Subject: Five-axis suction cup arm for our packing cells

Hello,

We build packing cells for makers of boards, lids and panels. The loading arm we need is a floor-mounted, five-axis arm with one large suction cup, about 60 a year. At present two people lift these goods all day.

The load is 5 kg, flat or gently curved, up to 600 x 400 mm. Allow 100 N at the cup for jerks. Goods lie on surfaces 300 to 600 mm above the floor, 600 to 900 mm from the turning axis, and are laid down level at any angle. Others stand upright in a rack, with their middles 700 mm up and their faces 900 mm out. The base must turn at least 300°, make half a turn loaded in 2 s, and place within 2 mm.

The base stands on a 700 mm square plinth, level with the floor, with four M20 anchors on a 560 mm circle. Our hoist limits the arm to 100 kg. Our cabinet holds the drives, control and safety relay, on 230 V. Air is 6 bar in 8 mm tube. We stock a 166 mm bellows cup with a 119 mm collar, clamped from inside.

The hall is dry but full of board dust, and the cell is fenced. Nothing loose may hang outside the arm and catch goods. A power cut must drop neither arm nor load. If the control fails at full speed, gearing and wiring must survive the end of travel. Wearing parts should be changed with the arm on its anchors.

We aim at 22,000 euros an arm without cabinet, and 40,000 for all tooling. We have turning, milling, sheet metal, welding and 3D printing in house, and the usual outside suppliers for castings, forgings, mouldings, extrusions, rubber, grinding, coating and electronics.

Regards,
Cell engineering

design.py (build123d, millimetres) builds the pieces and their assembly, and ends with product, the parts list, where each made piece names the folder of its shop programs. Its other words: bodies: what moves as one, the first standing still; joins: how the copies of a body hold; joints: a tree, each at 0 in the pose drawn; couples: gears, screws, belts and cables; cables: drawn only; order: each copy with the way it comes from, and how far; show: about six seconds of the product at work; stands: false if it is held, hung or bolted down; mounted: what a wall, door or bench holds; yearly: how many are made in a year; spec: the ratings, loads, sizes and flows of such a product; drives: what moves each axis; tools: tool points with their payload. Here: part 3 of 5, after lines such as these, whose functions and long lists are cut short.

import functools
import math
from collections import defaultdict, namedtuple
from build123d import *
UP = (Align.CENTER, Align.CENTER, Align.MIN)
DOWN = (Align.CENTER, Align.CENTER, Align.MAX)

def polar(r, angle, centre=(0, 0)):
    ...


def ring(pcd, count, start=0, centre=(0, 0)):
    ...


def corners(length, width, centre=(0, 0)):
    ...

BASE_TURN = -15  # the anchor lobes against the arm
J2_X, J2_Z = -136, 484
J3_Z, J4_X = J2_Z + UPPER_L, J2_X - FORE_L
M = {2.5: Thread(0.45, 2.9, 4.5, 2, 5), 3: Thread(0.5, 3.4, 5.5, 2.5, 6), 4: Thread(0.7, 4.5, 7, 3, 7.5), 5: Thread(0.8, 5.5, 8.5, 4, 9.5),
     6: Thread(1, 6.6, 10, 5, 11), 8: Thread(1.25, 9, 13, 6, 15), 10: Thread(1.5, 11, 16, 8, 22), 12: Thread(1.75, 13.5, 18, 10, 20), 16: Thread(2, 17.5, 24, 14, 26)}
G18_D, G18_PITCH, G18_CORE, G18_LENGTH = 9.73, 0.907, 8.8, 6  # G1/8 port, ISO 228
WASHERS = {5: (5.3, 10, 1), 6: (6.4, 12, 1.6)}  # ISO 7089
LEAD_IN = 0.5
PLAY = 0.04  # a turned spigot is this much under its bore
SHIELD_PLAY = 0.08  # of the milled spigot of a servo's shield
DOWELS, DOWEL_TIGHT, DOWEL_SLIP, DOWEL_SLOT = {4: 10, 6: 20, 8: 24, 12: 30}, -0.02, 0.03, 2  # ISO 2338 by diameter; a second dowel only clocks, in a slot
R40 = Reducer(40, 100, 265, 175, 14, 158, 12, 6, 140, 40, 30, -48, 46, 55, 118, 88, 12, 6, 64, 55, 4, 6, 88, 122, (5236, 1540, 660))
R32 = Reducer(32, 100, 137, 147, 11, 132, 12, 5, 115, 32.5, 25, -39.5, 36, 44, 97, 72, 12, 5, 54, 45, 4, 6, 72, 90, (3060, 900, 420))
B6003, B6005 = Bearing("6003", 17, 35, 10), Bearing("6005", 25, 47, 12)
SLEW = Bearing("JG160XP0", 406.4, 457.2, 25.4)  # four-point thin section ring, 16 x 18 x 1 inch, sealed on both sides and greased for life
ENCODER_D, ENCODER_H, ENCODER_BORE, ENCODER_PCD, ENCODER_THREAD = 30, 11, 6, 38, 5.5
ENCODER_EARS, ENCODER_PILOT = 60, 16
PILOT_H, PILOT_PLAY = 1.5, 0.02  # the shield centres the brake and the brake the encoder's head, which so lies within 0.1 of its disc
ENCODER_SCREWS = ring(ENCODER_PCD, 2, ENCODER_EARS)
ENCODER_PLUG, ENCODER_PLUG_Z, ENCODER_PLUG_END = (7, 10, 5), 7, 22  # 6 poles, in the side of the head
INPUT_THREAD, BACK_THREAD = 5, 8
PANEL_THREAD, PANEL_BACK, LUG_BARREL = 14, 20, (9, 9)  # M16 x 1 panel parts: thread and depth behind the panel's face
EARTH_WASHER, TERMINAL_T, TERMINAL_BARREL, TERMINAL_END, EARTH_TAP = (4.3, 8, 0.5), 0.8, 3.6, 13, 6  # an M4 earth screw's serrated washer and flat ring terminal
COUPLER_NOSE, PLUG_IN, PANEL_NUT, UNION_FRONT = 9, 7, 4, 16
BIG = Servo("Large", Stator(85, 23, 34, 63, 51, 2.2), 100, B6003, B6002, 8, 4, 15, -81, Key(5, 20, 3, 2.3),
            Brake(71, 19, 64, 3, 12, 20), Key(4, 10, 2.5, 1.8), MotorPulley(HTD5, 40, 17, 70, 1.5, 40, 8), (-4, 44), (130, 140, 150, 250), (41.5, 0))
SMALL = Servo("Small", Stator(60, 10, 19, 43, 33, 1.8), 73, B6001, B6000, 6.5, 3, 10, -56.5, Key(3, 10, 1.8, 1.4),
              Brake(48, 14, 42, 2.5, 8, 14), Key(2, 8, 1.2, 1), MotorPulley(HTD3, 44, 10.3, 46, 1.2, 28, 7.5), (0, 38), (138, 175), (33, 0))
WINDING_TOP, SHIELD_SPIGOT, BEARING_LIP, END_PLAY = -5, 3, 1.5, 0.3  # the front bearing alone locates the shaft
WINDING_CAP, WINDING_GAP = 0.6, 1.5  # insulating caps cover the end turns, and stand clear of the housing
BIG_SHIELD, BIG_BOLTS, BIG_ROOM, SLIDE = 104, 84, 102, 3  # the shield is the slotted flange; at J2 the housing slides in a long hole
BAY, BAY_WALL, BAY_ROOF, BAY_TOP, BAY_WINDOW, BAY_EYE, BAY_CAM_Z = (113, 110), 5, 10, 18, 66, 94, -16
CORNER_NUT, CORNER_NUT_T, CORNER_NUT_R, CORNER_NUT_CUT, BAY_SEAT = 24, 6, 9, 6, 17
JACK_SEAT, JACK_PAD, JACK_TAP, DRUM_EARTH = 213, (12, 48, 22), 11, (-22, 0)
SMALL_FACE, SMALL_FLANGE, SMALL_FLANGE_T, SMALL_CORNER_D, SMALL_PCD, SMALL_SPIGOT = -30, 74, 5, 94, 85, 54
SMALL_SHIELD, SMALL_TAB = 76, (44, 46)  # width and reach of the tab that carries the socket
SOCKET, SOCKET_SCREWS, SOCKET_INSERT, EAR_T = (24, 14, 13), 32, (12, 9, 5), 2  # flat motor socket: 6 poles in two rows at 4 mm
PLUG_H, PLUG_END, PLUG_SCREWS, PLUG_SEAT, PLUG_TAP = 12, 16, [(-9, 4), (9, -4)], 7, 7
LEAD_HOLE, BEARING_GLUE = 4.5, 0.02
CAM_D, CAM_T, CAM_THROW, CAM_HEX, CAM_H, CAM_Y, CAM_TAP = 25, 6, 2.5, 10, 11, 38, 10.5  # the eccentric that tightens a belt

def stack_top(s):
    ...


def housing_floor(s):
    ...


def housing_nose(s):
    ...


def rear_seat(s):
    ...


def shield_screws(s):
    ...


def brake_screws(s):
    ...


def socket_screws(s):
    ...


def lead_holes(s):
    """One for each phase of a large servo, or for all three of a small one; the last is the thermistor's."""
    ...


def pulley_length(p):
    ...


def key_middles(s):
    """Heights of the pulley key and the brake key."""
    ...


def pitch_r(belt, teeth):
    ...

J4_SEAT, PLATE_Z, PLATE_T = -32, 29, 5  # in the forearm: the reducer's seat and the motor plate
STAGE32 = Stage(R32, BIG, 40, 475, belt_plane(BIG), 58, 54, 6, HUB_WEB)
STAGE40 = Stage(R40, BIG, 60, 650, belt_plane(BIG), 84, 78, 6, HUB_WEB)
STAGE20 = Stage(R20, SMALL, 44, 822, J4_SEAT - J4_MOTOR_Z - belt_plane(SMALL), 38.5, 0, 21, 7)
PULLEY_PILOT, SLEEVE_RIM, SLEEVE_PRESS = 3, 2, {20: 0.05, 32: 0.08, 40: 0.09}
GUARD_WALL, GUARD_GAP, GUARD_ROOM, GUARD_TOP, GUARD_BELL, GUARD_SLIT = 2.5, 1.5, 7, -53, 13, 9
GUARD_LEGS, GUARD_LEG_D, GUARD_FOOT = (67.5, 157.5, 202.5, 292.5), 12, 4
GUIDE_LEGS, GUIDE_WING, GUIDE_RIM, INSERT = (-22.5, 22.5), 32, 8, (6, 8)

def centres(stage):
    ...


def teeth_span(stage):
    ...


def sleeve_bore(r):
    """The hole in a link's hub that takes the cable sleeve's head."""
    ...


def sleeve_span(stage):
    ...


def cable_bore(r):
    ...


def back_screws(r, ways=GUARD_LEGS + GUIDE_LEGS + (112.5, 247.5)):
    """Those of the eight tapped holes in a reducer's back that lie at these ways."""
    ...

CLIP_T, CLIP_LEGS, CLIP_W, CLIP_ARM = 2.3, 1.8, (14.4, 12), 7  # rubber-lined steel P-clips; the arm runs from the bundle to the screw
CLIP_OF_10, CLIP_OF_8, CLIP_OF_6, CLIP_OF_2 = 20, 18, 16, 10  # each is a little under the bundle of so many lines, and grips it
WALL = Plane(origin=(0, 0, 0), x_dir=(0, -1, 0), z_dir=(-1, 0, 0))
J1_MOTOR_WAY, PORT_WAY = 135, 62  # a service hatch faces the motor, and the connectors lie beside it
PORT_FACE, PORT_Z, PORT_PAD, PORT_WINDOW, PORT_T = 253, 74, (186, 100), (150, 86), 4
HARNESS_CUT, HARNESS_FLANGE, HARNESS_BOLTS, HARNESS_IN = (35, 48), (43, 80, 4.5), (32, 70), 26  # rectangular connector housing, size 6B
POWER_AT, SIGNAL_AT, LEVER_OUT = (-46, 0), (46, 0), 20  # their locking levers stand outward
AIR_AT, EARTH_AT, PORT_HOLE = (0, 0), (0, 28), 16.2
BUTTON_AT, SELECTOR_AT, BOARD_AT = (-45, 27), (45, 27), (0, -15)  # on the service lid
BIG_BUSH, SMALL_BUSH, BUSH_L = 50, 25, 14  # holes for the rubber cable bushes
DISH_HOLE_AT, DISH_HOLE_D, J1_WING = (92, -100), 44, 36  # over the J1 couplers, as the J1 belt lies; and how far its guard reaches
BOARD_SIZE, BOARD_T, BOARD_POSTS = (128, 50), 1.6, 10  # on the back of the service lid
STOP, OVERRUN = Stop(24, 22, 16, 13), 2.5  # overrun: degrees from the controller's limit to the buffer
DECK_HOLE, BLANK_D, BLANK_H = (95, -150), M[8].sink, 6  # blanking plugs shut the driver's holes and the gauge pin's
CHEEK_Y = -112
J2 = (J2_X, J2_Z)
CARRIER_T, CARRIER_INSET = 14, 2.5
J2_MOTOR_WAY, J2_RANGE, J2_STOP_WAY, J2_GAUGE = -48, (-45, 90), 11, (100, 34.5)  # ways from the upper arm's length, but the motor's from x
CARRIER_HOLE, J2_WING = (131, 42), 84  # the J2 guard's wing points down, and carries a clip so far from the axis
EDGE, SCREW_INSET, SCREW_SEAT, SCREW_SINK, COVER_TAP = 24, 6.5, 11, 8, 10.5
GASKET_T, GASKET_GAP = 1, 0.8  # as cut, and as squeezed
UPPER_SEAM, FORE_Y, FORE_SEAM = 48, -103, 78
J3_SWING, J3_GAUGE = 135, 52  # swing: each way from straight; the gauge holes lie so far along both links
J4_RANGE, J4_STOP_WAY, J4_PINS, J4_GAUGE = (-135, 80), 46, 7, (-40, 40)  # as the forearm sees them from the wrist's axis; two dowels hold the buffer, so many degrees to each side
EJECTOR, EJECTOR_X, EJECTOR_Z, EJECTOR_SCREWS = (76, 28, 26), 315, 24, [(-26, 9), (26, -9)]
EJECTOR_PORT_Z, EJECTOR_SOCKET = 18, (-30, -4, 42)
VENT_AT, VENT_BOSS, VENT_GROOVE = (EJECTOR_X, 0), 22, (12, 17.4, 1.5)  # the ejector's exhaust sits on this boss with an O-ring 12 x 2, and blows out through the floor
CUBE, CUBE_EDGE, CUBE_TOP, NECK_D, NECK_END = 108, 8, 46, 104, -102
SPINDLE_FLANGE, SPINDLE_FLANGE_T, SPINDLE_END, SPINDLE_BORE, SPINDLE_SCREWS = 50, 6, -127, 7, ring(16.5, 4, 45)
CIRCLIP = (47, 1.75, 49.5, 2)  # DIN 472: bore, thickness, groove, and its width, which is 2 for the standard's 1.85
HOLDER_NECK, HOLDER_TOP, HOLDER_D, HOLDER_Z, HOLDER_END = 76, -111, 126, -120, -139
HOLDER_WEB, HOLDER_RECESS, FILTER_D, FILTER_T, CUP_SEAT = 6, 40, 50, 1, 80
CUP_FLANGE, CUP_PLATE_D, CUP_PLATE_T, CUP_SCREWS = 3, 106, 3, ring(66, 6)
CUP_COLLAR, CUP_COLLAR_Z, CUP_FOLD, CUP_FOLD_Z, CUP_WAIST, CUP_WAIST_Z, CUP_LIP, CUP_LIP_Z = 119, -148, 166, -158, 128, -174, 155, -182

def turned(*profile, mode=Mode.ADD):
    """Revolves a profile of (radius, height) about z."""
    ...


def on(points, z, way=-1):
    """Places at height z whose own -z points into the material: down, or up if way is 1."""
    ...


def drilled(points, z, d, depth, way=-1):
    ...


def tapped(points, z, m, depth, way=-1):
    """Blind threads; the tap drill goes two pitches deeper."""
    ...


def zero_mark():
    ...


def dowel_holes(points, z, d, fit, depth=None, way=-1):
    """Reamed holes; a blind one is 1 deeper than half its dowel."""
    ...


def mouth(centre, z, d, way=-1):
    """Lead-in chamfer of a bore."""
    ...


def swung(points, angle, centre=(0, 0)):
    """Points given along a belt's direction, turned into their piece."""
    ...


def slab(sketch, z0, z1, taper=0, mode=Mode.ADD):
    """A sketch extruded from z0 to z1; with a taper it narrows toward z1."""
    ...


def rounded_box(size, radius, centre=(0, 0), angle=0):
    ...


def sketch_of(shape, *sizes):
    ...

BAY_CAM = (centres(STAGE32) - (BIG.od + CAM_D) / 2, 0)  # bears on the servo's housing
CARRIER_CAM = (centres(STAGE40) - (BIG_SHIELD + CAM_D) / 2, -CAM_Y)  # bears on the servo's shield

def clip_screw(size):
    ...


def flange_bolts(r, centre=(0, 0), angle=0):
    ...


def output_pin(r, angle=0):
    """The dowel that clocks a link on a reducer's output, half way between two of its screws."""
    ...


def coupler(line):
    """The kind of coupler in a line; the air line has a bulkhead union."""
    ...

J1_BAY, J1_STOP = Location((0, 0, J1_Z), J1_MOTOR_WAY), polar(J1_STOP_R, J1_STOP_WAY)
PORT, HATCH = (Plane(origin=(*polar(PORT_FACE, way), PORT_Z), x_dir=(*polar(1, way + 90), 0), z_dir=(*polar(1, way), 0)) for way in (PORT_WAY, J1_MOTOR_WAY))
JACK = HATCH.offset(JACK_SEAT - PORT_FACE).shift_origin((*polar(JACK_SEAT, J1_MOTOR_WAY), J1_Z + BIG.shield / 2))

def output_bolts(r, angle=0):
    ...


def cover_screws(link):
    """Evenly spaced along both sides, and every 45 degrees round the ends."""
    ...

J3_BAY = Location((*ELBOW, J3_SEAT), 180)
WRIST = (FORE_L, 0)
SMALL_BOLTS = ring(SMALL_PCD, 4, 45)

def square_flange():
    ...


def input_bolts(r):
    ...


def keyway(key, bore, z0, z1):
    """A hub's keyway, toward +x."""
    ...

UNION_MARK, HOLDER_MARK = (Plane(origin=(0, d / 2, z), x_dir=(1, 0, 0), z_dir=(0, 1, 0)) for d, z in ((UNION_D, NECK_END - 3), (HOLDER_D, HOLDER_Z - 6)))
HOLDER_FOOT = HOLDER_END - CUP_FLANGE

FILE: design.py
def holder_profile():
    bore, floor = B6005.bore / 2, SPINDLE_END - HOLDER_WEB
    return [(SPINDLE_BORE / 2, floor), (HOLDER_RECESS / 2, floor), (HOLDER_RECESS / 2, HOLDER_FOOT + FILTER_T), (FILTER_D / 2 + 0.2, HOLDER_FOOT + FILTER_T), (FILTER_D / 2 + 0.2, HOLDER_FOOT),
            (CUP_SEAT / 2 - LEAD_IN, HOLDER_FOOT), (CUP_SEAT / 2, HOLDER_FOOT + LEAD_IN), (CUP_SEAT / 2, HOLDER_END), (HOLDER_D / 2 - 1, HOLDER_END), (HOLDER_D / 2, HOLDER_END + 1),
            (HOLDER_D / 2, HOLDER_Z - 2.5), (HOLDER_D / 2 - 2.5, HOLDER_Z), (HOLDER_NECK / 2, HOLDER_Z), (HOLDER_NECK / 2, HOLDER_TOP), (bore + 0.8, HOLDER_TOP), (bore, HOLDER_TOP - 2),
            (bore, SPINDLE_END), (SPINDLE_BORE / 2, SPINDLE_END)]


def make_cup_holder():
    with BuildPart() as holder:
        turned(*holder_profile())
        drilled(SPINDLE_SCREWS, SPINDLE_END, M[4].clear, HOLDER_WEB)
        tapped(CUP_SCREWS, HOLDER_FOOT, 4, 9, 1)
        with Locations(HOLDER_MARK):
            zero_mark()
    return holder.part


CUP_PORTS = [(0, 0)] + ring(28, 6)


def make_cup_plate():
    with BuildPart() as plate:
        Cylinder(CUP_PLATE_D / 2, CUP_PLATE_T, align=UP)
        drilled(CUP_SCREWS, CUP_PLATE_T, M[4].clear, CUP_PLATE_T)
        drilled(CUP_PORTS, CUP_PLATE_T, 10, CUP_PLATE_T)
    return plate.part


# ================================================================ servos, pulleys and sleeves
GLUE = 0.05  # round a bonded stator or rotor

def housing_profile(s):
    c, floor, nose, st = LEAD_IN, housing_floor(s), housing_nose(s), s.stator
    bore, seat, lip, shoulder = (st.od + GLUE) / 2, (s.front.od + BEARING_GLUE) / 2, s.front.od / 2 - 2, stack_top(s) - st.stack
    if s is BIG:
        outside = [(seat + 5, nose), (seat + 5, floor - 6), (s.od / 2 - 2, floor - 6), (s.od / 2, floor - 4)]
    else:
        spigot, flange = (SMALL_SPIGOT - PLAY) / 2, SMALL_CORNER_D / 2
        outside = [(spigot - c, nose), (spigot, nose + c), (spigot, SMALL_FACE), (flange, SMALL_FACE), (flange, SMALL_FACE + SMALL_FLANGE_T), (s.od / 2, SMALL_FACE + SMALL_FLANGE_T)]
    return [(lip, nose), *outside, (s.od / 2, 0), (bore + c, 0), (bore, -c), (bore, shoulder), (st.od / 2 - st.rim + 1, shoulder), (st.od / 2 - st.rim + 1, floor),
            (seat + c, floor), (seat, floor - c), (seat, nose + BEARING_LIP), (lip, nose + BEARING_LIP)]


def servo_housing(s):
    with BuildPart() as housing:
        turned(*housing_profile(s))
        tapped(shield_screws(s), 0, s.m, 2.5 * s.m)
        if s is SMALL:
            slab(square_flange(), housing_nose(s), 0, mode=Mode.INTERSECT)
            drilled(SMALL_BOLTS, SMALL_FACE, M[4].clear, SMALL_FLANGE_T, 1)
    return housing.part


SHIELD_EDGE = Plane(origin=(-BIG_SHIELD / 2, 0, BIG.shield / 2), z_dir=(-1, 0, 0))  # where a jack screw pulls


def shield_outline(s):
    with BuildSketch(mode=Mode.PRIVATE) as outline:
        if s is BIG:
            RectangleRounded(BIG_SHIELD, BIG_SHIELD, 6)
        else:
            Circle(SMALL_SHIELD / 2)
            Rectangle(*SMALL_TAB, align=(Align.CENTER, Align.MIN))
            fillet([v for v in outline.vertices() if v.Y > 1], 5.5)
    return outline.sketch


def servo_shield(s):
    spigot, depth = (s.stator.od + GLUE - SHIELD_PLAY) / 2, s.shield + SHIELD_SPIGOT
    pilot, top = s.rear.od / 2, s.shield + PILOT_H
    with BuildPart() as shield:
        slab(shield_outline(s), 0, s.shield)
        turned((0, -SHIELD_SPIGOT), (spigot - LEAD_IN, -SHIELD_SPIGOT), (spigot, LEAD_IN - SHIELD_SPIGOT), (spigot, 0), (0, 0))
        turned((pilot - 2, s.shield), (pilot, s.shield), (pilot, top - 0.3), (pilot - 0.3, top), (pilot - 2, top))
        tapped([s.earth], s.shield, 4, EARTH_TAP)
        drilled([(0, 0)], rear_seat(s) + END_PLAY, s.rear.od + BEARING_GLUE, s.rear.width + END_PLAY)
        mouth((0, 0), -SHIELD_SPIGOT, s.rear.od, 1)
        for points, d in (([(0, 0)], s.rear.od - 4), (shield_screws(s), M[s.m].clear), (brake_screws(s), s.brake.m), (socket_screws(s), 3), (lead_holes(s), LEAD_HOLE)):
            drilled(points, s.shield, d, depth)
        drilled(shield_screws(s), s.shield, M[s.m].sink, s.m + 0.2)
        if s is BIG:
            with BuildSketch(), Locations(*corners(BIG_BOLTS, BIG_BOLTS)):
                SlotCenterToCenter(2 * SLIDE, M[6].clear)
            extrude(amount=s.shield, mode=Mode.SUBTRACT)
            with Locations(SHIELD_EDGE):
                tapped([(0, 0)], 0, 4, JACK_TAP)
    return shield.part


def shaft_steps(s):
    """Diameter and upper end of each step, from the pulley's end: pulley, bearing, neck, rotor, collar, neck, bearing, brake, encoder."""
    top, st = stack_top(s), s.stator
    return [(s.shaft_d - 0.02, s.shaft_end + pulley_length(s.pulley)), (s.front.bore + 0.01, housing_floor(s)), (s.front.bore + 4, top - st.stack - 2), (st.bore - GLUE, top + 2),
            (st.bore + 3, top + 4), (s.rear.bore + 4, -SHIELD_SPIGOT), (s.rear.bore + 0.01, rear_seat(s)), (s.brake.bore - 0.02, s.shield + s.brake.length), (ENCODER_BORE - 0.03, s.shield + s.brake.length + 7)]


def shaft_profile(s):
    steps, low, profile = shaft_steps(s), s.shaft_end, [(0, s.shaft_end)]
    for k, (d, high) in enumerate(steps):
        r, c = d / 2, 0.3
        profile += [(r - c, low), (r, low + c), (r, high)] if k < 4 else [(r, low), (r, high - c), (r - c, high)]
        low = high
    return profile + [(0, low)]


def key_seats(s):
    return [(key, d, z) for key, d, z in zip((s.key, s.brake_key), (s.shaft_d, s.brake.bore), key_middles(s))]


def servo_shaft(s):
    with BuildPart() as shaft:
        turned(*shaft_profile(s))
        for key, d, z in key_seats(s):
            with BuildSketch(Plane(origin=(d / 2 - key.in_shaft, 0, z), x_dir=(0, 0, 1), z_dir=(1, 0, 0))):
                SlotOverall(key.length, key.width)
            extrude(amount=key.width, mode=Mode.SUBTRACT)
    return shaft.part


def make_large_servo_housing():
    return servo_housing(BIG)


def make_small_servo_housing():
    return servo_housing(SMALL)


def make_large_servo_shield():
    return servo_shield(BIG)


def make_small_servo_shield():
    return servo_shield(SMALL)


def make_large_servo_shaft():
    return servo_shaft(BIG)


def make_small_servo_shaft():
    return servo_shaft(SMALL)


def tip_r(belt, teeth):
    return pitch_r(belt, teeth) - belt.land


def grooves(belt, teeth):
    """Centres of the round HTD grooves."""
    return ring(2 * (tip_r(belt, teeth) - belt.groove_depth) + belt.groove, teeth)


def toothed(belt, teeth):
    """An HTD pulley's outline: round grooves that open into the radii of the tips."""
    with BuildSketch(mode=Mode.PRIVATE) as outline:
        Circle(tip_r(belt, teeth))
        with PolarLocations(grooves(belt, teeth)[0][0], teeth):
            Circle(belt.groove / 2, mode=Mode.SUBTRACT)
        fillet(outline.vertices(), belt.tip_round)
    return outline.sketch


def cut_teeth(belt, teeth, z0, z1):
    slab(sketch_of(Circle, pitch_r(belt, teeth) + 1) - toothed(belt, teeth), z0, z1, mode=Mode.SUBTRACT)


def pulley_profile(stage, over):
    r, (high, low), c = stage.reducer, teeth_span(stage), LEAD_IN
    tip, rim = tip_r(stage.servo.pulley.belt, stage.teeth) + over, r.in_z + PULLEY_PILOT
    recess = [(stage.recess_d / 2, low), (stage.recess_d / 2, r.in_z - stage.web)] if stage.recess_d else []
    return [(r.bore / 2, r.in_z), (r.in_d / 2, r.in_z), (r.in_d / 2, rim - c), (r.in_d / 2 + c, rim), (stage.hub_d / 2, rim), (stage.hub_d / 2, high), (tip, high), (tip, low),
            *recess, (r.bore / 2, r.in_z - stage.web)]


def reducer_pulley(stage):
    r, belt, (high, low) = stage.reducer, stage.servo.pulley.belt, teeth_span(stage)
    with BuildPart() as pulley:
        turned(*pulley_profile(stage, belt.land))
        cut_teeth(belt, stage.teeth, low, high)
        drilled(input_bolts(r), r.in_z, M[r.in_m].clear, stage.web)
    return pulley.part


def make_reducer_pulley_32():
    return reducer_pulley(STAGE32)


def make_reducer_pulley_40():
    return reducer_pulley(STAGE40)


def make_reducer_pulley_20():
    return reducer_pulley(STAGE20)


def sleeve_profile(stage):
    r, (top, low) = stage.reducer, sleeve_span(stage)
    head, tube, bore = (sleeve_bore(r) + SLEEVE_PRESS[r.size]) / 2, r.bore / 2 - 1, cable_bore(r) / 2
    return [(bore + 0.7, low), (tube, low), (tube, r.out_z + 1.8), (head - LEAD_IN, r.out_z + 1.8), (head, r.out_z + 2.8), (head, top - SLEEVE_RIM), (head + 2, top - SLEEVE_RIM),
            (head + 2, top), (bore + 2, top), (bore, top - 2), (bore, low + 0.7)]


def cable_sleeve(stage):
    with BuildPart() as sleeve:
        turned(*sleeve_profile(stage))
    return sleeve.part


def make_cable_sleeve_32():
    return cable_sleeve(STAGE32)


def make_cable_sleeve_40():
    return cable_sleeve(STAGE40)


def make_cable_sleeve_20():
    return cable_sleeve(STAGE20)


def guard_floor(stage):
    """Height of the guard's outer face."""
    return teeth_span(stage)[1] - GUARD_GAP - GUARD_WALL


def bell_and_legs(stage, ways):
    """Cuts a guard's bell mouth into its floor, and adds its legs."""
    r, wall, floor = stage.reducer, GUARD_WALL, guard_floor(stage)
    throat, mouth_r, legs = cable_bore(r) / 2, cable_bore(r) / 2 + GUARD_BELL, back_screws(r, ways)
    drilled([(0, 0)], floor, 2 * mouth_r, wall, 1)
    with BuildSketch(Plane.XZ) as bell:
        with Locations((mouth_r, floor + GUARD_BELL)):
            Circle(GUARD_BELL)
            Circle(GUARD_BELL - wall, mode=Mode.SUBTRACT)
            Rectangle(GUARD_BELL, GUARD_BELL, align=(Align.MAX, Align.MAX), mode=Mode.INTERSECT)
        with Locations((throat, floor + GUARD_BELL)):
            Rectangle(wall, sleeve_span(stage)[1] - 1 - floor - GUARD_BELL, align=(Align.MIN, Align.MIN))
    revolve(bell.sketch, axis=Axis.Z)
    with on(legs, -r.depth):
        Cylinder(GUARD_LEG_D / 2, -r.depth - floor, align=DOWN)
    drilled(legs, -r.depth, M[4].clear, GUARD_FOOT)
    drilled(legs, floor - GUIDE_RIM, SCREW_SINK, GUIDE_RIM - r.depth - GUARD_FOOT - floor, 1)


def make_belt_guard_32():
    stage, s, wall, floor, motor = STAGE32, BIG, GUARD_WALL, guard_floor(STAGE32), [(centres(STAGE32), 0)]
    hub, flange, flange_z = s.pulley.hub_d + 2 * SLIDE + 2 * GUARD_GAP, s.pulley.flange_d + 2 * SLIDE + 1, s.shaft_end + s.pulley.hub - GUARD_GAP
    with BuildPart() as guard:
        slab(Face(Wire(belt_line(stage, GUARD_ROOM + wall))), floor, GUARD_TOP)
        with on(motor, GUARD_TOP):  # a stepped cup over the motor's pulley
            Cylinder(flange / 2 + wall, GUARD_TOP - flange_z + wall, align=DOWN)
            Cylinder(hub / 2 + wall, GUARD_TOP - s.shaft_end + GUARD_GAP + wall, align=DOWN)
        slab(Face(Wire(belt_line(stage, GUARD_ROOM))), floor + wall, GUARD_TOP, mode=Mode.SUBTRACT)
        drilled(motor, GUARD_TOP, flange, GUARD_TOP - flange_z)
        drilled(motor, GUARD_TOP, hub, GUARD_TOP - s.shaft_end + GUARD_GAP)
        bell_and_legs(stage, GUARD_LEGS)
        with Locations((0, 0, floor)):
            Box(R32.od, GUARD_SLIT, -floor, align=(Align.MAX, Align.CENTER, Align.MIN), mode=Mode.SUBTRACT)
    return guard.part


J2_WING_WAY = 90 + J2_MOTOR_WAY
WING_CLIP = swung([(J2_WING, -clip_screw(CLIP_OF_8))], J2_WING_WAY)[0]


def wing_outline(stage, discs, inset=0):
    """A taut line round the bell mouth and some discs, which follow each other anticlockwise."""
    discs = [(Vector(*at), radius - inset) for at, radius in [((0, 0), cable_bore(stage.reducer) / 2 + GUARD_BELL + GUARD_WALL + 1), *discs]]
    with BuildSketch(mode=Mode.PRIVATE) as outline:
        with BuildLine():
            sides = []
            for (a, ra), (b, rb) in zip(discs, discs[1:] + discs[:1]):
                out = (b - a).normalized().rotate(Axis.Z, -math.degrees(math.acos((ra - rb) / (b - a).length)))
                sides.append(Line(a + out * ra, b + out * rb))
            for side, following in zip(sides, sides[1:] + sides[:1]):
                TangentArc(side @ 1, following @ 0, tangent=side % 1)
        make_face()
    return outline.sketch


def make_base_belt_guard():
    floor, legs = guard_floor(STAGE32), [(leg, GUARD_LEG_D / 2 + 2) for leg in back_screws(R32, GUIDE_LEGS)]
    with BuildPart() as guard:
        slab(wing_outline(STAGE32, [(polar(J1_WING, PORT_WAY - J1_MOTOR_WAY), GUIDE_WING / 2), *legs]), floor, floor + GUARD_WALL)
        bell_and_legs(STAGE32, GUIDE_LEGS)
    return guard.part


def make_belt_guard_40():
    floor, tips = guard_floor(STAGE40), [(back_screws(R40, GUIDE_LEGS)[0], GUARD_LEG_D / 2 + 2), (WING_CLIP, INSERT[0] + 3), (swung([(J2_WING, 4)], J2_WING_WAY)[0], INSERT[0] + 3)]
    with BuildPart() as guard:
        slab(wing_outline(STAGE40, tips), floor - GUIDE_RIM, floor + GUARD_WALL)
        slab(wing_outline(STAGE40, tips, GUARD_WALL), floor - GUIDE_RIM, floor, mode=Mode.SUBTRACT)
        with on([WING_CLIP], floor + GUARD_WALL):
            Cylinder(INSERT[0] + 1, GUIDE_RIM + GUARD_WALL, align=DOWN)
        drilled([WING_CLIP], floor + GUARD_WALL, INSERT[0], GUIDE_RIM + GUARD_WALL)
        bell_and_legs(STAGE40, GUIDE_LEGS)
    return guard.part


def hexagon(across):
    return sketch_of(RegularPolygon, across / 2, 6, False)


def tube(bore, od, z0, z1):
    turned((bore / 2, z0), (od / 2, z0), (od / 2, z1), (bore / 2, z1))


def plain_ring(bore, od, height):
    with BuildPart() as part:
        tube(bore, od, 0, height)
    return part.part


def screw(m, length, head, key, socket):
    """A shank with a head of (radius, height) points, and a hexagon socket."""
    top = head[-1][1]
    with BuildPart() as part:
        turned((0, -length), (0.38 * m, -length), (m / 2, 0.12 * m - length), *head, (0, top))
        slab(hexagon(key), top, top - socket, mode=Mode.SUBTRACT)
    return part.part


def cap_screw(m, length):
    r = M[m].head / 2
    return screw(m, length, [(m / 2, 0), (r, 0), (r, 0.9 * m), (r - 0.1 * m, m)], M[m].key, 0.55 * m)


def button_screw(m, length):
    return screw(m, length, [(m / 2, 0), (0.94 * m, 0), (0.94 * m, 0.08 * m), (0.8 * m, 0.3 * m), (0.42 * m, 0.56 * m)], 0.6 * m, 0.35 * m)


def set_screw(m, length):
    return screw(m, length, [(m / 2, 0)], m / 2, 0.4 * length)


def nut(d, across, height):
    with BuildPart() as part:
        slab(hexagon(across), 0, height)
        drilled([(0, 0)], height, d, height)
    return part.part


def dowel(d):
    with BuildPart() as pin:
        Cylinder(d / 2, DOWELS[d], align=UP)
        chamfer(pin.edges().filter_by(GeomType.CIRCLE), 0.1 * d)
    return pin.part


def parallel_key(key):
    with BuildPart() as part:
        with BuildSketch():
            SlotOverall(key.length, key.width)
        extrude(amount=key.width)
        chamfer(part.edges().filter_by(Axis.Z, reverse=True), 0.3 if key.width > 4 else 0.2)
    return part.part


def standoff():
    with BuildPart() as post:
        slab(Rot(0, 0, 30) * hexagon(5.5), 0, BOARD_POSTS)
        drilled([(0, 0)], BOARD_POSTS, 3, BOARD_POSTS)
    return post.part


def bearing_ring(b, inner):
    split_d = b.bore + 0.32 * (b.od - b.bore)
    return plain_ring(b.bore, split_d, b.width) if inner else plain_ring(split_d + 0.2, b.od, b.width)


SLEW_PITCH, SLEW_BALL, SLEW_BALLS, SLEW_GAP = (SLEW.bore + SLEW.od) / 2, 12.7, 48, 7.6


def slewing_race(bore, od):
    with BuildPart() as race:
        with BuildSketch(Plane.XZ) as section:
            with Locations(((bore + od) / 4, SLEW.width / 2)):
                Rectangle((od - bore) / 2, SLEW.width)
            chamfer(section.vertices(), 1)
            with Locations((SLEW_PITCH / 2, SLEW.width / 2)):
                Circle(SLEW_BALL / 2 + 0.1, mode=Mode.SUBTRACT)
        revolve(axis=Axis.Z)
    return race.part


def slewing_balls():
    with BuildPart() as balls:
        tube(SLEW_PITCH - 4, SLEW_PITCH + 4, SLEW.width / 2 - 2, SLEW.width / 2 + 8)
        with on(ring(SLEW_PITCH, SLEW_BALLS), SLEW.width / 2):
            Sphere(SLEW_BALL / 2)
    return balls.part


def slewing_seals():
    with BuildPart() as seals:
        for z in (1.2, SLEW.width - 2.4):
            tube(SLEW_PITCH - SLEW_GAP, SLEW_PITCH + SLEW_GAP + 0.4, z, z + 1.2)
    return seals.part


def lip_seal(shaft, od, width):
    r, h = shaft / 2, (od - shaft) / 2
    section = [(0.93, 0), (1, 0.1), (1, 0.9), (0.93, 1), (0.74, 1), (0.72, 0.3), (0.3, 0.3), (0.33, 0.9), (0.2, 0.95), (0, 0.74), (0, 0.66), (0.16, 0.3), (0.2, 0)]
    with BuildPart() as seal:
        turned(*[(r + a * h, b * width) for a, b in section])
    return seal.part


def o_ring(bore, cord):
    with BuildPart() as part:
        Torus((bore + cord) / 2, cord / 2)
    return part.part


def circlip():
    outer = CIRCLIP[2] / 2
    with BuildPart() as clip:
        with BuildSketch():
            Circle(outer)
            with Locations((0, -0.9)):
                Circle(outer - 3.5, mode=Mode.SUBTRACT)
            with Locations(*[(side * 6.2, 4.2 - outer) for side in (-1, 1)]):
                Circle(2.6)
                Circle(1.25, mode=Mode.SUBTRACT)
            Rectangle(7.3, 2 * outer, align=(Align.CENTER, Align.MAX), mode=Mode.SUBTRACT)
        extrude(amount=CIRCLIP[1])
    return clip.part


def reducer_housing(r):
    body = (r.body - PLAY) / 2
    with BuildPart() as case:
        turned((r.shaft / 2 + 0.45, -r.depth), (body - 0.8, -r.depth), (body, 0.8 - r.depth), (body, 0), ((r.od - PLAY) / 2, 0), ((r.od - PLAY) / 2, r.flange), (body, r.flange),
               (body, r.out_z - 3), (r.out_d / 2 + 0.45, r.out_z - 3), (r.out_d / 2 + 0.45, 2), (r.shaft / 2 + 0.45, 2))
        drilled(flange_bolts(r), r.flange, M[r.m].clear, r.flange)
        if r.back_pcd:
            drilled(back_screws(r), -r.depth, 4, BACK_THREAD, 1)
    return case.part


def reducer_output(r):
    pilot, bore = (r.out_d - PLAY) / 2, r.shaft / 2 + 0.45
    with BuildPart() as disc:
        turned((bore, 2.3), (pilot, 2.3), (pilot, r.out_z - LEAD_IN), (pilot - LEAD_IN, r.out_z), (bore, r.out_z))
        drilled(output_bolts(r), r.out_z, r.out_m, 1.5 * r.out_m)
        dowel_holes([output_pin(r)], r.out_z, r.pin, DOWEL_SLIP)
    return disc.part


def reducer_input(r):
    pilot = (r.in_d - PLAY) / 2
    with BuildPart() as shaft:
        turned((r.bore / 2, r.in_z), (pilot, r.in_z), (pilot, -r.depth - 0.4), (r.shaft / 2, -r.depth - 0.4), (r.shaft / 2, r.out_z + 1), (r.bore / 2, r.out_z + 1))
        drilled(input_bolts(r), r.in_z, r.in_m, INPUT_THREAD, 1)
    return shaft.part


def stator_stack(s):
    st = s.stator
    with BuildPart() as stack:
        tube(st.gap_d, st.od, 0, st.stack)
        with PolarLocations(st.gap_d / 2, 18):
            Box(2.4, 1.2, st.stack, align=UP, mode=Mode.SUBTRACT)
    return stack.part


def end_turns(s, over=0, mode=Mode.ADD):
    st = s.stator
    tall, inner, outer = (st.length - st.stack) / 2 + over, st.gap_d / 2 + 1.3 - over, st.od / 2 - st.rim + over
    for root, way in ((0, -1), (st.stack, 1)):
        turned((inner, root), (outer, root), (outer, root + way * (tall - 1)), (outer - 1, root + way * tall), (inner + 1, root + way * tall), (inner, root + way * (tall - 1)), mode=mode)


def stator_windings(s):
    with BuildPart() as windings:
        end_turns(s)
    return windings.part


def winding_caps(s):
    with BuildPart() as caps:
        end_turns(s, WINDING_CAP)
        end_turns(s, mode=Mode.SUBTRACT)
    return caps.part


def magnet_rotor(s):
    return plain_ring(s.stator.bore, s.stator.gap_d - 1.2, s.stator.stack + 4)


def brake_body(s):
    """End plate, three spacers, armature and magnet body, with a register at each end; the encoder is screwed to its back."""
    b = s.brake
    with BuildPart() as brake:
        tube(s.rear.od + PILOT_PLAY, b.od, 0, 2)
        tube(b.hub + 2, b.od - 1, 5.2, 7.5)
        tube(b.hub + 2, b.od, 7.5, b.length - 2)
        tube(ENCODER_PILOT + PILOT_PLAY, b.od, b.length - 2, b.length)
        with on(brake_screws(s), 6):
            Cylinder(b.m, 5, align=DOWN)
        drilled(brake_screws(s), b.length, M[b.m].clear, b.length)
        drilled(ENCODER_SCREWS, b.length, 2.5, ENCODER_THREAD)
    return brake.part


def brake_disc(s):
    b, top = s.brake, s.brake_key.length + 2.5
    with BuildPart() as disc:
        tube(b.bore, b.hub, 1.5, top)
        tube(b.hub - 1, b.pcd - 2 * b.m - 1, 2.4, 4.8)
        keyway(s.brake_key, b.bore, 0, top)
    return disc.part


def encoder_head():
    r, pilot = ENCODER_D / 2, ENCODER_PILOT / 2
    with BuildPart() as head:
        slab(sketch_of(SlotCenterToCenter, ENCODER_PCD, 7, ENCODER_EARS), 0, EAR_T)
        Cylinder(r, ENCODER_H, align=UP)
        turned((0, 0), (pilot, 0), (pilot, 0.3 - PILOT_H), (pilot - 0.3, -PILOT_H), (0, -PILOT_H))
        turned((0, -PILOT_H), (6.5, -PILOT_H), (6.5, 4.5), (r - 1.5, 4.5), (r - 1.5, 7.5), (0, 7.5), mode=Mode.SUBTRACT)
        drilled(ENCODER_SCREWS, EAR_T, M[2.5].clear, EAR_T)
        with Locations((r - 1, 0, ENCODER_PLUG_Z)):  # the socket
            Box(5, ENCODER_PLUG[1] + 2, ENCODER_PLUG[2] + 2, align=(Align.MIN, Align.CENTER, Align.CENTER))
        with Locations((ENCODER_PLUG_END, 0, ENCODER_PLUG_Z)):
            Box(*ENCODER_PLUG, align=(Align.MAX, Align.CENTER, Align.CENTER), mode=Mode.SUBTRACT)
    return head.part


def encoder_plug():
    length, width, height = ENCODER_PLUG
    with BuildPart() as plug:
        Box(height, width, length, align=DOWN)
        Box(height + 1, width + 1, 2, align=DOWN)
    return plug.part


def encoder_disc():
    with BuildPart() as disc:
        tube(ENCODER_BORE, 10, 0, 7)
        tube(8, ENCODER_D - 5, 5.5, 6.5)
    return disc.part


def servo_socket():
    with BuildPart() as socket:
        slab(sketch_of(SlotCenterToCenter, SOCKET_SCREWS, 8), 0, EAR_T)
        Box(*SOCKET, align=UP)
        with Locations((0, 0, SOCKET[2])):
            Box(*SOCKET_INSERT, align=UP)
        drilled(PLUG_SCREWS, SOCKET[2], 2.5, PLUG_TAP)
        drilled([(i * SOCKET_SCREWS / 2, 0) for i in (-1, 1)], EAR_T, M[3].clear, EAR_T)
    return socket.part


def servo_plug():
    with BuildPart() as plug:
        slab(rounded_box(SOCKET[:2], 1), 0, PLUG_H)
        with Locations(Location((0, 0, PLUG_H / 2), (0, 90, 0))):
            Cylinder(5.5, PLUG_END, align=UP)
        Box(*[size + 0.2 for size in SOCKET_INSERT], align=UP, mode=Mode.SUBTRACT)
        drilled(PLUG_SCREWS, PLUG_H, M[2.5].clear, PLUG_H)
        drilled(PLUG_SCREWS, PLUG_H, M[2.5].sink, PLUG_H - PLUG_SEAT)
    return plug.part


def motor_pulley(s):
    p, tip = s.pulley, pitch_r(s.pulley.belt, s.pulley.teeth)
    top = pulley_length(p)
    with BuildPart() as pulley:
        turned((s.shaft_d / 2, 0), (p.hub_d / 2, 0), (p.hub_d / 2, p.hub), (p.flange_d / 2, p.hub), (p.flange_d / 2, p.hub + p.flange), (tip, p.hub + p.flange),
               (tip, top - p.flange), (p.flange_d / 2, top - p.flange), (p.flange_d / 2, top), (s.shaft_d / 2, top))
        cut_teeth(p.belt, p.teeth, p.hub + p.flange, top - p.flange)
        keyway(s.key, s.shaft_d, 0, top)
        with Locations(Location((0, 0, p.hub / 2), (-90, 0, 0))):
            Cylinder(2.5, p.hub_d, align=UP, mode=Mode.SUBTRACT)
    return pulley.part


def belt_slope(stage):
    belt = stage.servo.pulley.belt
    return math.degrees(math.asin((pitch_r(belt, stage.teeth) - pitch_r(belt, stage.servo.pulley.teeth)) / centres(stage)))


def belt_line(stage, out=0):
    """The loop that lies so far outside the pitch line, clockwise from where it leaves the reducer's pulley."""
    p, way, motor = stage.servo.pulley, 90 - belt_slope(stage), (centres(stage), 0)
    r1, r2 = pitch_r(p.belt, stage.teeth) + out, pitch_r(p.belt, p.teeth) + out
    return [Edge.make_line(polar(r1, way), polar(r2, way, motor)), Edge.make_three_point_arc(*[polar(r2, a, motor) for a in (way, 0, -way)]),
            Edge.make_line(polar(r2, -way, motor), polar(r1, -way)), Edge.make_three_point_arc(*[polar(r1, a) for a in (-way, 180, way)])]


def timing_belt(stage):
    belt = stage.servo.pulley.belt
    teeth, start = [], belt.pitch / 2
    for edge in belt_line(stage):
        while start < edge.length:
            t = start / edge.length
            teeth.append(edge @ t + (edge % t).cross(Vector(0, 0, belt.land + belt.tooth_h - belt.tooth / 2)))
            start += belt.pitch
        start -= edge.length
    with BuildPart() as loop:
        with BuildSketch():
            add(Face(Wire(belt_line(stage, belt.back)), [Wire(belt_line(stage, -belt.land))]))
            with Locations(*teeth):
                Circle(belt.tooth / 2)  # the fillets at its root are left off
        extrude(amount=belt.width / 2, both=True)
    return loop.part


def belt_phases(stage):
    """How far the reducer's pulley and the motor's are turned, so that their grooves take the belt's teeth."""
    p, way = stage.servo.pulley, 90 - belt_slope(stage)
    return way + 180 / stage.teeth, way - (0.5 - belt_line(stage)[0].length / p.belt.pitch) % 1 * 360 / p.teeth


def stop_pin():
    d, height, m, stud = STOP
    with BuildPart() as pin:
        turned((0, -stud), (0.4 * m, -stud), (m / 2, 0.1 * m - stud), (m / 2, 0), (d / 2, 0), (d / 2, height - 1), (d / 2 - 1, height), (0, height))
        slab(hexagon(m / 2), height, height - m / 2, mode=Mode.SUBTRACT)
    return pin.part


def p_clip(size):
    arm, (loop, legs) = clip_screw(size), CLIP_W
    with BuildPart() as clip:
        slab(Pos(0, arm / 2) * sketch_of(SlotCenterToCenter, arm, legs, 90), 0, CLIP_LEGS)
        with Locations((0, arm, size / 2 + CLIP_T)):
            Cylinder(size / 2 + CLIP_T - 0.1, loop, rotation=(0, 90, 0))
            Cylinder(size / 2, loop, rotation=(0, 90, 0), mode=Mode.SUBTRACT)
        drilled([(0, 0)], CLIP_LEGS, 5.3, CLIP_LEGS)
    return clip.part


def coupler_socket(c):
    nose, bore = -COUPLER_NOSE, 0.35 * c.d
    with BuildPart() as socket:
        turned((0, nose + PLUG_IN), (bore, nose + PLUG_IN), (bore, nose), (c.d / 2 - LEAD_IN, nose), (c.d / 2, nose + LEAD_IN), (c.d / 2, 0), (c.flange / 2, 0), (c.flange / 2, 2),
               (c.tail_d / 2, 2), (c.tail_d / 2, c.tail - 1), (c.tail_d / 2 - 1, c.tail), (0, c.tail))
    return socket.part


def coupler_plug(c):
    r, pin = c.plug_d / 2, 0.35 * c.d
    with BuildPart() as plug:
        turned((0, -PLUG_IN), (pin - LEAD_IN, -PLUG_IN), (pin, LEAD_IN - PLUG_IN), (pin, 0), (r, 0), (r, 0.7 * c.plug), (r - 1.5, c.plug), (0, c.plug))
    return plug.part


def heat_set_insert():
    return plain_ring(5, INSERT[0], -INSERT[1])


def fitting_height(hose):
    return hose + 13


def push_in_fitting(hose):
    top = fitting_height(hose)
    with BuildPart() as fitting:
        slab(hexagon(hose + 7), 0, 5)
        turned((0, -G18_LENGTH), (G18_D / 2, -G18_LENGTH), (G18_D / 2, 0), (hose / 2 + 2.9, 0), (hose / 2 + 2.9, top - 2.5), (hose / 2 + 1.5, top - 2.5), (hose / 2 + 1.5, top), (0, top))
        drilled([(0, 0)], top, hose, top - 3)
        drilled([(0, 0)], top, 0.75 * hose, top + G18_LENGTH)
    return fitting.part


def bulkhead_union():
    with BuildPart() as union:
        slab(hexagon(19), 0, 5)
        turned((0, -PANEL_BACK), (6.5, -PANEL_BACK), (6.5, -PANEL_THREAD), (8, -PANEL_THREAD), (8, 0), (7, 0), (7, UNION_FRONT), (0, UNION_FRONT))
        drilled([(0, 0)], UNION_FRONT, 8, UNION_FRONT + PANEL_BACK)
    return union.part


def panel_switch(*front):
    turned((0, -PANEL_BACK), (6.5, -PANEL_BACK), (6.5, -PANEL_THREAD), (8, -PANEL_THREAD), (8, 0), *front)


def push_button():
    """The cap lies 8 deep in its guard collar."""
    with BuildPart() as button:
        panel_switch((11.5, 0), (11.5, 11.5), (10, 11.5), (9, 2), (5.5, 2), (5.5, 3.5), (0, 3.5))
    return button.part


def key_selector():
    with BuildPart() as selector:
        panel_switch((10, 0), (10, 2), (8, 4), (0, 4))
        with Locations((0, 0, 4)):
            Box(2, 8, 6, align=DOWN, mode=Mode.SUBTRACT)
    return selector.part


def harness_socket(modules):
    width, length, flange = HARNESS_FLANGE
    grip = width / 2 + LEVER_OUT - 4.5
    with BuildPart() as socket:
        slab(rounded_box((width, length), 4), 0, flange)
        slab(rounded_box(HARNESS_CUT, 3), 0, -HARNESS_IN - PORT_T)
        drilled(corners(*HARNESS_BOLTS), flange, M[4].clear, flange)
        with BuildSketch(Plane.XZ), Locations((grip / 2, 21)):  # the locking lever: two cheeks on pivots, and a roller between them
            SlotCenterToCenter(grip, 9)
        extrude(amount=length / 2 - 9, both=True)
        with Locations((0, 0, 21)):
            Box(2 * grip - 9, length - 20, 10, mode=Mode.SUBTRACT)
        slab(rounded_box((width, length - 20), 5), 0, 28)
        slab(rounded_box((width - 7, length - 27), 3), 28, 12, mode=Mode.SUBTRACT)
        with Locations((0, 0, 12)), GridLocations(0, 15, 1, modules):
            Box(34, 29 / modules, 10, align=UP)
    return socket.part


def blanking_plug():
    r = BLANK_D / 2 + 0.3
    with BuildPart() as plug:
        turned((0, -BLANK_H), (r - 0.8, -BLANK_H), (r, 1.5 - BLANK_H), (r, 0), (r - 2.5, 0), (r - 2.5, 2 - BLANK_H), (0, 2 - BLANK_H))
    return plug.part


def earth_lug():
    with BuildPart() as lug:
        slab(Pos(0, 4.5) * sketch_of(SlotCenterToCenter, 9, 9, 90), 0, 1)
        with Locations((0, LUG_BARREL[0])):
            Cylinder(2.2, LUG_BARREL[1], align=UP)
        drilled([(0, 0)], 1, 5.3, 1)
    return lug.part


def earth_terminal():
    with BuildPart() as lug:
        slab(sketch_of(Circle, EARTH_WASHER[1] / 2), 0, TERMINAL_T)
        Box(TERMINAL_BARREL + 0.4, TERMINAL_END, TERMINAL_T, align=(Align.CENTER, Align.MIN, Align.MIN))
        with Locations(Location((0, TERMINAL_END, TERMINAL_BARREL / 2 + 0.2), (90, 0, 0))):
            Cylinder(TERMINAL_BARREL / 2, TERMINAL_END - 5, align=UP)
        drilled([(0, 0)], TERMINAL_T, EARTH_WASHER[0], TERMINAL_T)
    return lug.part


def ejector():
    """Body with nozzle and check valve, two solenoid valves, vacuum switch and socket; the exhaust port is in its underside."""
    length, width, height = EJECTOR
    with BuildPart() as unit:
        Box(*EJECTOR, align=UP)
        with Locations((-12.5, 0, height), (-1.5, 0, height)):
            Box(10.5, width - 2, 24, align=UP)
        with Locations((12.5, 0, height)):
            Box(15, width - 6, 18, align=UP)
        with Locations(Location(EJECTOR_SOCKET, (0, 90, 0))):
            Cylinder(4.5, 14, align=UP)
        drilled([(0, 0)], 0, G18_CORE, height / 2, 1)
        with BuildSketch():
            Circle(VENT_GROOVE[1] / 2)
            Circle(VENT_GROOVE[0] / 2, mode=Mode.SUBTRACT)
        extrude(amount=VENT_GROOVE[2], mode=Mode.SUBTRACT)
        for way in (1, -1):
            with Locations(Location((way * length / 2, 0, EJECTOR_PORT_Z), (0, way * 90, 0))):
                drilled([(0, 0)], 0, G18_D, G18_LENGTH + 2)
        drilled(EJECTOR_SCREWS, height, M[4].clear, height)
    return unit.part


def breather():
    with BuildPart() as vent:
        slab(hexagon(13), 0, 4)
        turned((0, -G18_LENGTH), (G18_D / 2, -G18_LENGTH), (G18_D / 2, 0), (6, 0), (6, 4), (4.5, 14), (0, 14))
        drilled([(0, 0)], -G18_LENGTH, 6.5, G18_LENGTH + 11, 1)
    return vent.part


def filter_disc():
    with BuildPart() as disc:
        Cylinder(FILTER_D / 2, 1.3 * FILTER_T, align=UP)
    return disc.part


def lead_bush():
    with BuildPart() as bush:
        turned((1.55, -9), (0.515 * LEAD_HOLE, -9), (0.515 * LEAD_HOLE, 0), (2.9, 0), (2.9, 1.5), (1.55, 1.5))
    return bush.part


def cable_bush(hole):
    r, bore = hole / 2, 0.4 * hole
    with BuildPart() as bush:
        turned((bore, -BUSH_L), (r - 0.5, -BUSH_L), (r + 0.4, 1.5 - BUSH_L), (r + 0.4, 0), (r + 3, 0), (r + 3, 2), (bore + 1, 2), (bore, 1))
    return bush.part


def bellows_cup():
    collar, fold, waist, lip, flange = CUP_COLLAR / 2, CUP_FOLD / 2, CUP_WAIST / 2, CUP_LIP / 2, HOLDER_END - 1.15 * CUP_FLANGE
    with BuildPart() as cup:
        turned((0.485 * CUP_SEAT, HOLDER_END), (collar, HOLDER_END), (collar, CUP_COLLAR_Z), (fold, CUP_FOLD_Z + 0.7), (fold, CUP_FOLD_Z - 0.7), (waist, CUP_WAIST_Z), (lip, CUP_LIP_Z + 1),
               (lip, CUP_LIP_Z), (lip - 3, CUP_LIP_Z), (waist - 5, CUP_WAIST_Z - 0.5), (fold - 6, CUP_FOLD_Z - 0.5), (collar - 4.5, CUP_COLLAR_Z - 2), (collar - 4.5, flange), (0.485 * CUP_SEAT, flange))
    return cup.part


# ================================================================ layout: places, bodies and order of assembly
AT, BODIES, JOINS, JOINTS, COUPLES, DRIVES, MOTORS, ENCODERS = defaultdict(list), defaultdict(list, base=[]), [], [], [], [], {}, {}
FLIP, DOWEL_NAMES = Rot(180, 0, 0), {4: "Dowel 4", 6: "Dowel", 8: "Dowel 8", 12: "Dowel 12"}

WORLD, BASE = Location(), Rot(0, 0, BASE_TURN)
PANEL, SERVICE, INLET = BASE * PORT.location, BASE * HATCH.location, BASE * Rot(0, 0, PORT_WAY)
SHOULDER = Plane(origin=(0, CHEEK_Y, 0), x_dir=(1, 0, 0), z_dir=(0, -1, 0)).location
ARM = Plane(origin=(J2_X, 0, J2_Z), x_dir=(0, 0, 1), z_dir=(0, -1, 0)).location
FOREARM = Plane(origin=(J2_X, FORE_Y, J3_Z), x_dir=(-1, 0, 0), z_dir=(0, -1, 0)).location
HAND = Pos(J4_X, 0, J3_Z)
# Each reducer's seat, with x toward its motor.
SEATS = {"J1": BASE * J1_BAY, "J2": SHOULDER * Pos(*J2, -CARRIER_T) * Rot(0, 0, J2_MOTOR_WAY) * FLIP,
         "J3": ARM * J3_BAY, "J4": FOREARM * Pos(*WRIST, J4_SEAT) * Rot(0, 180, 0), "J5": HAND * Pos(0, 0, CUBE_TOP) * FLIP}
Axle = namedtuple("Axle", "on moves axis range rated peak speed")
# The ranges are the controller's. The stops of J1 to J4 meet 2.5 to 5 degrees beyond them, so they are no listed stops
AXES = {"J1": Axle("base", "turret", (0, 0, 1), (-170 + BASE_TURN, 170 + BASE_TURN), 137, 333, 150), "J2": Axle("turret", "upper arm", (0, -1, 0), J2_RANGE, 230, 560, 120),
        "J3": Axle("upper arm", "forearm", (0, -1, 0), (-90 - J3_SWING, J3_SWING - 90), 137, 333, 150), "J4": Axle("forearm", "wrist", (0, -1, 0), J4_RANGE, 28, 74, 200),
        "J5": Axle("wrist", "cup", (0, 0, 1), (-360, 360), 5.4, 18, 360)}


def spot(frame, *point):
    return (frame * Pos(*point)).position


def heading(frame, *way):
    return spot(frame, *way) - frame.position


def listed(vector):
    return [round(value, 3) + 0 for value in vector]


def fit(name, body, *places):
    """Enters copies of a piece on a body, and gives their names."""
    copies = [f"{name}-{len(AT[name]) + k + 1}" for k in range(len(places))]
    AT[name] += places
    BODIES[body] += copies
    return copies


def joined(copies, other, how):
    JOINS.extend([copy, other, how] for copy in copies)
    return copies


def put(copies, frame, way, travel):
    """A step of assembly: the copies come in from the frame's +z or -z."""
    return {"put": copies, "from": listed(heading(frame, 0, 0, way)), "travel": travel}


def add_piece(name, body, frame, way=1, travel=60):
    return put(fit(name, body, frame), frame, way, travel)


def group(name, steps, frame, way, travel):
    return [{"group": name, "steps": steps}, put(["@" + name], frame, way, travel)]


def several(name, body, frame, points, z, way=-1, travel=40):
    """Screws, washers or pins that seat at height z and point down, or up if way is 1."""
    places = [frame * Location((x, y, z), (180 if way > 0 else 0, 0, 0)) for x, y in points]
    return put(fit(name, body, *places), frame, -way, travel)


def screws(m, length, body, frame, points, z, way=-1):  # all screws, set screws and stop pins go in with threadlocker, which is no listed join
    return several(f"Screw M{m}x{length}", body, frame, points, z, way, length + 20)


def washered(m, length, body, frame, points, z, way=-1):
    return [several(f"Washer M{m}", body, frame, points, z, way), screws(m, length, body, frame, points, z - way * WASHERS[m][2], way)]


def pressed(name, body, frame, into, travel=30):
    return put(joined(fit(name, body, frame), into, "press"), frame, 1, travel)


def dowels(d, body, frame, points, z, into, way=-1, out=None, by="press"):
    """Dowels that are pressed or bonded into a face at height z, downward or, if way is 1, up; half stands out, unless out says otherwise."""
    step = several(DOWEL_NAMES[d], body, frame, points, z + way * (DOWELS[d] - (out or DOWELS[d] / 2)), way, 30)
    joined(step["put"], into, by)
    return step


def tension_cam(body, frame):
    return [add_piece("Tension cam", body, frame), screws(5, 20, body, frame, [(0, 0)], CAM_H)]


def clipped(size, body, frame, side=1, length=10):
    """A clip whose bundle runs along x over the frame's origin; its screw lies toward +y, or -y if side is -1."""
    screw_at = frame * Rot(0, 0, 90 + 90 * side) * Pos(0, -clip_screw(size))
    return [add_piece(f"Cable clip {size}", body, screw_at, 1, 30), screws(5, length, body, screw_at, [(0, 0)], CLIP_LEGS)]


def earthed(body, frame):
    """A ring terminal on bare metal, under a serrated washer and a screw of its own; its barrel points along y."""
    return [add_piece("Earth terminal", body, frame, 1, 20), several("Serrated washer", body, frame, [(0, 0)], TERMINAL_T), screws(4, 6, body, frame, [(0, 0)], TERMINAL_T + EARTH_WASHER[2])]


def sockets(body, wall, seats, t):
    """The couplers' sockets and their nuts, on a wall whose +z is the tails' side."""
    names = {line: (f"{coupler(line).name} coupler", f"{coupler(line).name} coupler nut") if coupler(line) else ("Air coupler", "Panel nut") for line in seats}
    return [several(names[line][0], body, wall, [at], 0) for line, at in seats.items()] + [several(names[line][1], body, wall, [at], -t, 1, 25) for line, at in seats.items()]


def plugs(body, wall, seats, pull, onward=()):
    """Pushes a plug into each electric socket of a wall; its way out is a straight pull, and then onward."""
    steps = []
    for line, at in seats.items():
        if coupler(line):
            name = coupler(line).name
            socket = next(k for k, place in enumerate(AT[f"{name} coupler"]) if (place.position - spot(wall, *at)).length < 1)
            plug = joined(fit(f"{name} coupler plug", body, wall * Pos(*at, -COUPLER_NOSE) * FLIP), f"{name} coupler-{socket + 1}", "press")
            steps.append({"put": plug, "path": [listed(heading(wall, 0, 0, -pull)), *onward]})
    return steps


def harness_break(name, b, body, frame, pull=PANEL_BACK, way_out=((0, 0, 80),)):
    wall, path = frame * WALL.location, [listed(heading(frame, *leg)) for leg in way_out]
    return [{"group": f"{body} break", "steps": [add_piece(name, body, frame, 1, 0), *sockets(body, wall, b.seats, b.t)]}, {"put": [f"@{body} break"], "path": path},
            screws(4, 10, body, frame, b.screws, b.t), *plugs(body, wall, b.seats, pull, path)]


def hinge(name, on_body, moves, frame, axis=None, span=None):
    JOINTS.append({"name": name, "type": "hinge", "on": on_body, "moves": moves, "at": listed(frame.position), "axis": listed(axis or heading(frame, 0, 0, 1)), **({"range": list(span)} if span else {})})


def ball_bearing(b, fixed, turning, frame):
    return fit(f"Bearing {b.code} outer ring", fixed, frame), fit(f"Bearing {b.code} inner ring", turning, frame)


def servo(joint, s, frame, phase=0, pulley=True):
    """Builds a servo on the bench; gives the steps and the copy that carries its torque out."""
    body, rotor, turning, size, st = AXES[joint].on, f"{joint} rotor", frame * Rot(0, 0, phase), s.name, s.stator
    stack_z, brake_top = stack_top(s) - st.stack, s.shield + s.brake.length
    housing, shield, shaft = fit(f"{size} servo housing", body, frame), fit(f"{size} servo shield", body, frame), fit(f"{size} servo shaft", rotor, turning)
    stator = [fit(f"{size} {part}", body, frame * Pos(0, 0, stack_z))[0] for part in ("stator stack", "stator windings", "winding caps")]
    joined(stator[:1], housing[0], "glue")
    bushes = several("Lead bush", body, frame, lead_holes(s), s.shield)
    joined(bushes["put"], shield[0], "press")
    magnets = joined(fit(f"{size} magnet rotor", rotor, turning * Pos(0, 0, stack_z - 2)), shaft[0], "glue")
    bearings = [ball_bearing(b, body, rotor, frame * Pos(0, 0, z)) for b, z in ((s.front, housing_floor(s) - s.front.width), (s.rear, -SHIELD_SPIGOT))]
    for (outer, inner), seat in zip(bearings, housing + shield):
        joined(inner, shaft[0], "press")
        joined(outer, seat, "glue")
    keys = [add_piece(f"Key {key.width}x{key.length}", rotor, turning * Location((d / 2 - key.in_shaft, 0, z), (0, 90, 0)), 1, 20) for key, d, z in key_seats(s)]
    brake = fit(f"{size} brake body", body, frame * Pos(0, 0, s.shield)) + fit(f"{size} brake disc", rotor, turning * Pos(0, 0, s.shield))
    encoder = fit("Encoder head", body, frame * Pos(0, 0, brake_top)) + joined(fit("Encoder disc", rotor, turning * Pos(0, 0, brake_top)), shaft[0], "glue")
    steps = [put(housing, frame, 1, 0), put(stator, frame, 1, 60),
             *group(f"{joint} shaft", [put(shaft, frame, 1, 0), put(magnets, frame, -1, 100), put(sum(bearings[0], []), frame, -1, 60), put(sum(bearings[1], []), frame, 1, 60)], frame, 1, 100),
             put(shield, frame, 1, 60), screws(s.m, 2 * s.m + 4, body, frame, shield_screws(s), s.shield - s.m - 0.2),
             bushes, keys[1], put(brake, frame, 1, 40),
             screws(s.brake.m, s.brake.length + 6, body, frame, brake_screws(s), brake_top), put(encoder, frame, 1, 30), screws(2.5, 6, body, frame, ENCODER_SCREWS, brake_top + EAR_T),
             add_piece("Servo socket", body, frame * Pos(*s.socket, s.shield)), screws(3, 8, body, frame, socket_screws(s), s.shield + EAR_T),
             *earthed(body, frame * Pos(*s.earth, s.shield)), keys[0]]
    out = shaft
    if pulley:
        seat = turning * Pos(0, 0, s.shaft_end) * (WORLD if s is BIG else Pos(0, 0, pulley_length(s.pulley)) * FLIP)
        out = fit(f"{size} motor pulley", rotor, seat)
        steps += [put(out, frame, -1, 50), add_piece("Set screw M5x8", rotor, seat * Location((0, (s.shaft_d - 0.02) / 2 + 8, s.pulley.hub / 2), (-90, 0, 0)), 1, 30)]
    axle = AXES[joint]
    DRIVES.append({"joint": joint, "by": [stator[0], magnets[0]], "rated": axle.rated, "peak": axle.peak, "speed": axle.speed, "brake": True})
    MOTORS[joint], ENCODERS[joint] = (s, frame), encoder[0]
    return steps, out[0]


def plugged(joint):
    (s, frame), body = MOTORS[joint], AXES[joint].on
    plug, side = frame * Pos(*s.socket, s.shield + SOCKET[2]), frame * Location((ENCODER_PLUG_END, 0, s.shield + s.brake.length + ENCODER_PLUG_Z), (0, 90, 0))
    return [add_piece("Servo plug", body, plug, 1, 20), screws(2.5, 12, body, plug, PLUG_SCREWS, PLUG_SEAT), pressed("Encoder plug", body, side, ENCODERS[joint], 10)]


def reducer(joint, r, output, turning, input_body, swing=0):
    """A reducer's three parts and the joint that it makes; output and turning are the places of its output and input."""
    axle, seat = AXES[joint], SEATS[joint]
    parts = fit(f"Reducer {r.size} housing", axle.on, seat * Rot(0, 0, swing)) + fit(f"Reducer {r.size} output", axle.moves, output) + fit(f"Reducer {r.size} input", input_body, turning)
    hinge(joint, axle.on, axle.moves, seat, axle.axis, axle.range)
    hinge(input_body, axle.on, input_body, seat, axle.axis)
    COUPLES.append({"follows": input_body, "drive": joint, "ratio": -r.ratio, "between": [parts[2], parts[1]], "unit": True})
    return parts


def output_dowel(joint, r, frame, output):
    """It is bonded into the reducer's output, which spares the bearing the press."""
    return dowels(r.pin, AXES[joint].moves, frame, [output_pin(r)], r.out_z, output, by="glue")


def belt_drive(joint, stage, motor, output_turn, flange_screw, pulley_screw):
    """A reducer with its pulley, and its servo and belt: the steps of each."""
    r, seat, body, spinning = stage.reducer, SEATS[joint], AXES[joint].on, f"{joint} input"
    phase, motor_phase = belt_phases(stage)
    turning = seat * Rot(0, 0, phase)
    parts = reducer(joint, r, seat * Rot(0, 0, output_turn), turning, spinning)
    pulley = fit(f"Reducer pulley {r.size}", spinning, turning)
    gear = [put(parts, seat, 1, 90), screws(r.m, flange_screw, body, seat, flange_bolts(r), r.flange), put(pulley, seat, -1, 60),
            screws(r.in_m, pulley_screw, spinning, turning, input_bolts(r), r.in_z - stage.web, 1), output_dowel(joint, r, seat * Rot(0, 0, output_turn), parts[1])]
    if stage.servo is SMALL:
        motor_phase = 180 - motor_phase  # this servo faces the other way
    steps, motor_pulley_copy = servo(joint, stage.servo, motor, motor_phase)
    belt = fit(f"Belt {stage.length}", body, seat * Pos(0, 0, stage.plane))
    hinge(f"{joint} rotor", body, f"{joint} rotor", motor, AXES[joint].axis)
    COUPLES.append({"follows": f"{joint} rotor", "drive": spinning, "between": [motor_pulley_copy, pulley[0]], "belt": belt[0]})
    return gear, steps, {"put": belt, "in_place": "threaded"}  # the slack belt goes over the flange of the motor's pulley, then slides onto the reducer's


def large_drive(joint, stage, motor_turn, output_turn, flange_screw, side, fixing, guard, legs):
    """In a bay the servo comes in from the pulley's side (-1); on the shoulder's carrier, from the brake's (1). Fixing gives the steps that hold it."""
    seat, body, r = SEATS[joint], AXES[joint].on, stage.reducer
    motor = seat * Pos(centres(stage), 0) * Rot(0, 0, motor_turn)
    gear, steps, belt = belt_drive(joint, stage, motor, output_turn, flange_screw, 10)
    return [*gear, *group(f"{joint} servo", steps, seat, side, 140), *fixing(body, seat, motor), belt,
            add_piece(guard, body, seat, -1), screws(4, 10, body, seat, back_screws(r, legs), -r.depth - GUARD_FOOT, 1), *plugged(joint)]


def from_above(body, seat, motor):
    nuts = fit("Corner nut", body, *[motor * Rot(0, 0, 90 * k) * Pos(BIG_BOLTS / 2, BIG_BOLTS / 2, -CORNER_NUT_T) for k in range(4)])
    return [put(nuts, seat, -1, 90), screws(6, 25, body, motor, corners(BIG_BOLTS, BIG_BOLTS), BAY_SEAT), screws(4, 30, body, BASE * JACK.location, [(0, 0)], 0)]


def on_carrier(body, seat, motor):
    return [*washered(6, 20, body, motor, corners(BIG_BOLTS, BIG_BOLTS), BIG.shield), *tension_cam(body, seat * Pos(CARRIER_CAM[0], CAM_Y))]


def from_behind(body, seat, motor):
    return [*washered(6, 20, body, motor, corners(BIG_BOLTS, BIG_BOLTS), 0, 1), *tension_cam(body, seat * Pos(*BAY_CAM, BAY_CAM_Z) * FLIP)]


def link_on_output(joint, stage, link, steps, output_turn, length):
    """A link is built on the bench, with the cable sleeve pressed into its hub, and is then screwed to its reducer."""
    r, frame, body = stage.reducer, SEATS[joint] * Rot(0, 0, output_turn), AXES[joint].moves
    sleeve = pressed(f"Cable sleeve {r.size}", body, frame, link, 130)
    return [*group(link[:-2].lower(), [steps[0], sleeve, *steps[1:]], frame, 1, 150), screws(r.out_m, length, body, frame, output_bolts(r), r.out_z + stage.link_web)]


def covered(name, gasket, link, body, frame):
    return [add_piece(gasket, body, frame * Pos(0, 0, -(GASKET_GAP + GASKET_T) / 2)), add_piece(name, body, frame), several("Button screw M4x20", body, frame, cover_screws(link), SCREW_SEAT)]


BOARD = SERVICE * Pos(*BOARD_AT, -BOARD_POSTS) * FLIP
EARTH, BOND = PANEL * Pos(*EARTH_AT) * Rot(0, 180, 0), BASE * JACK.location * Pos(*DRUM_EARTH) * Rot(0, 0, 90)
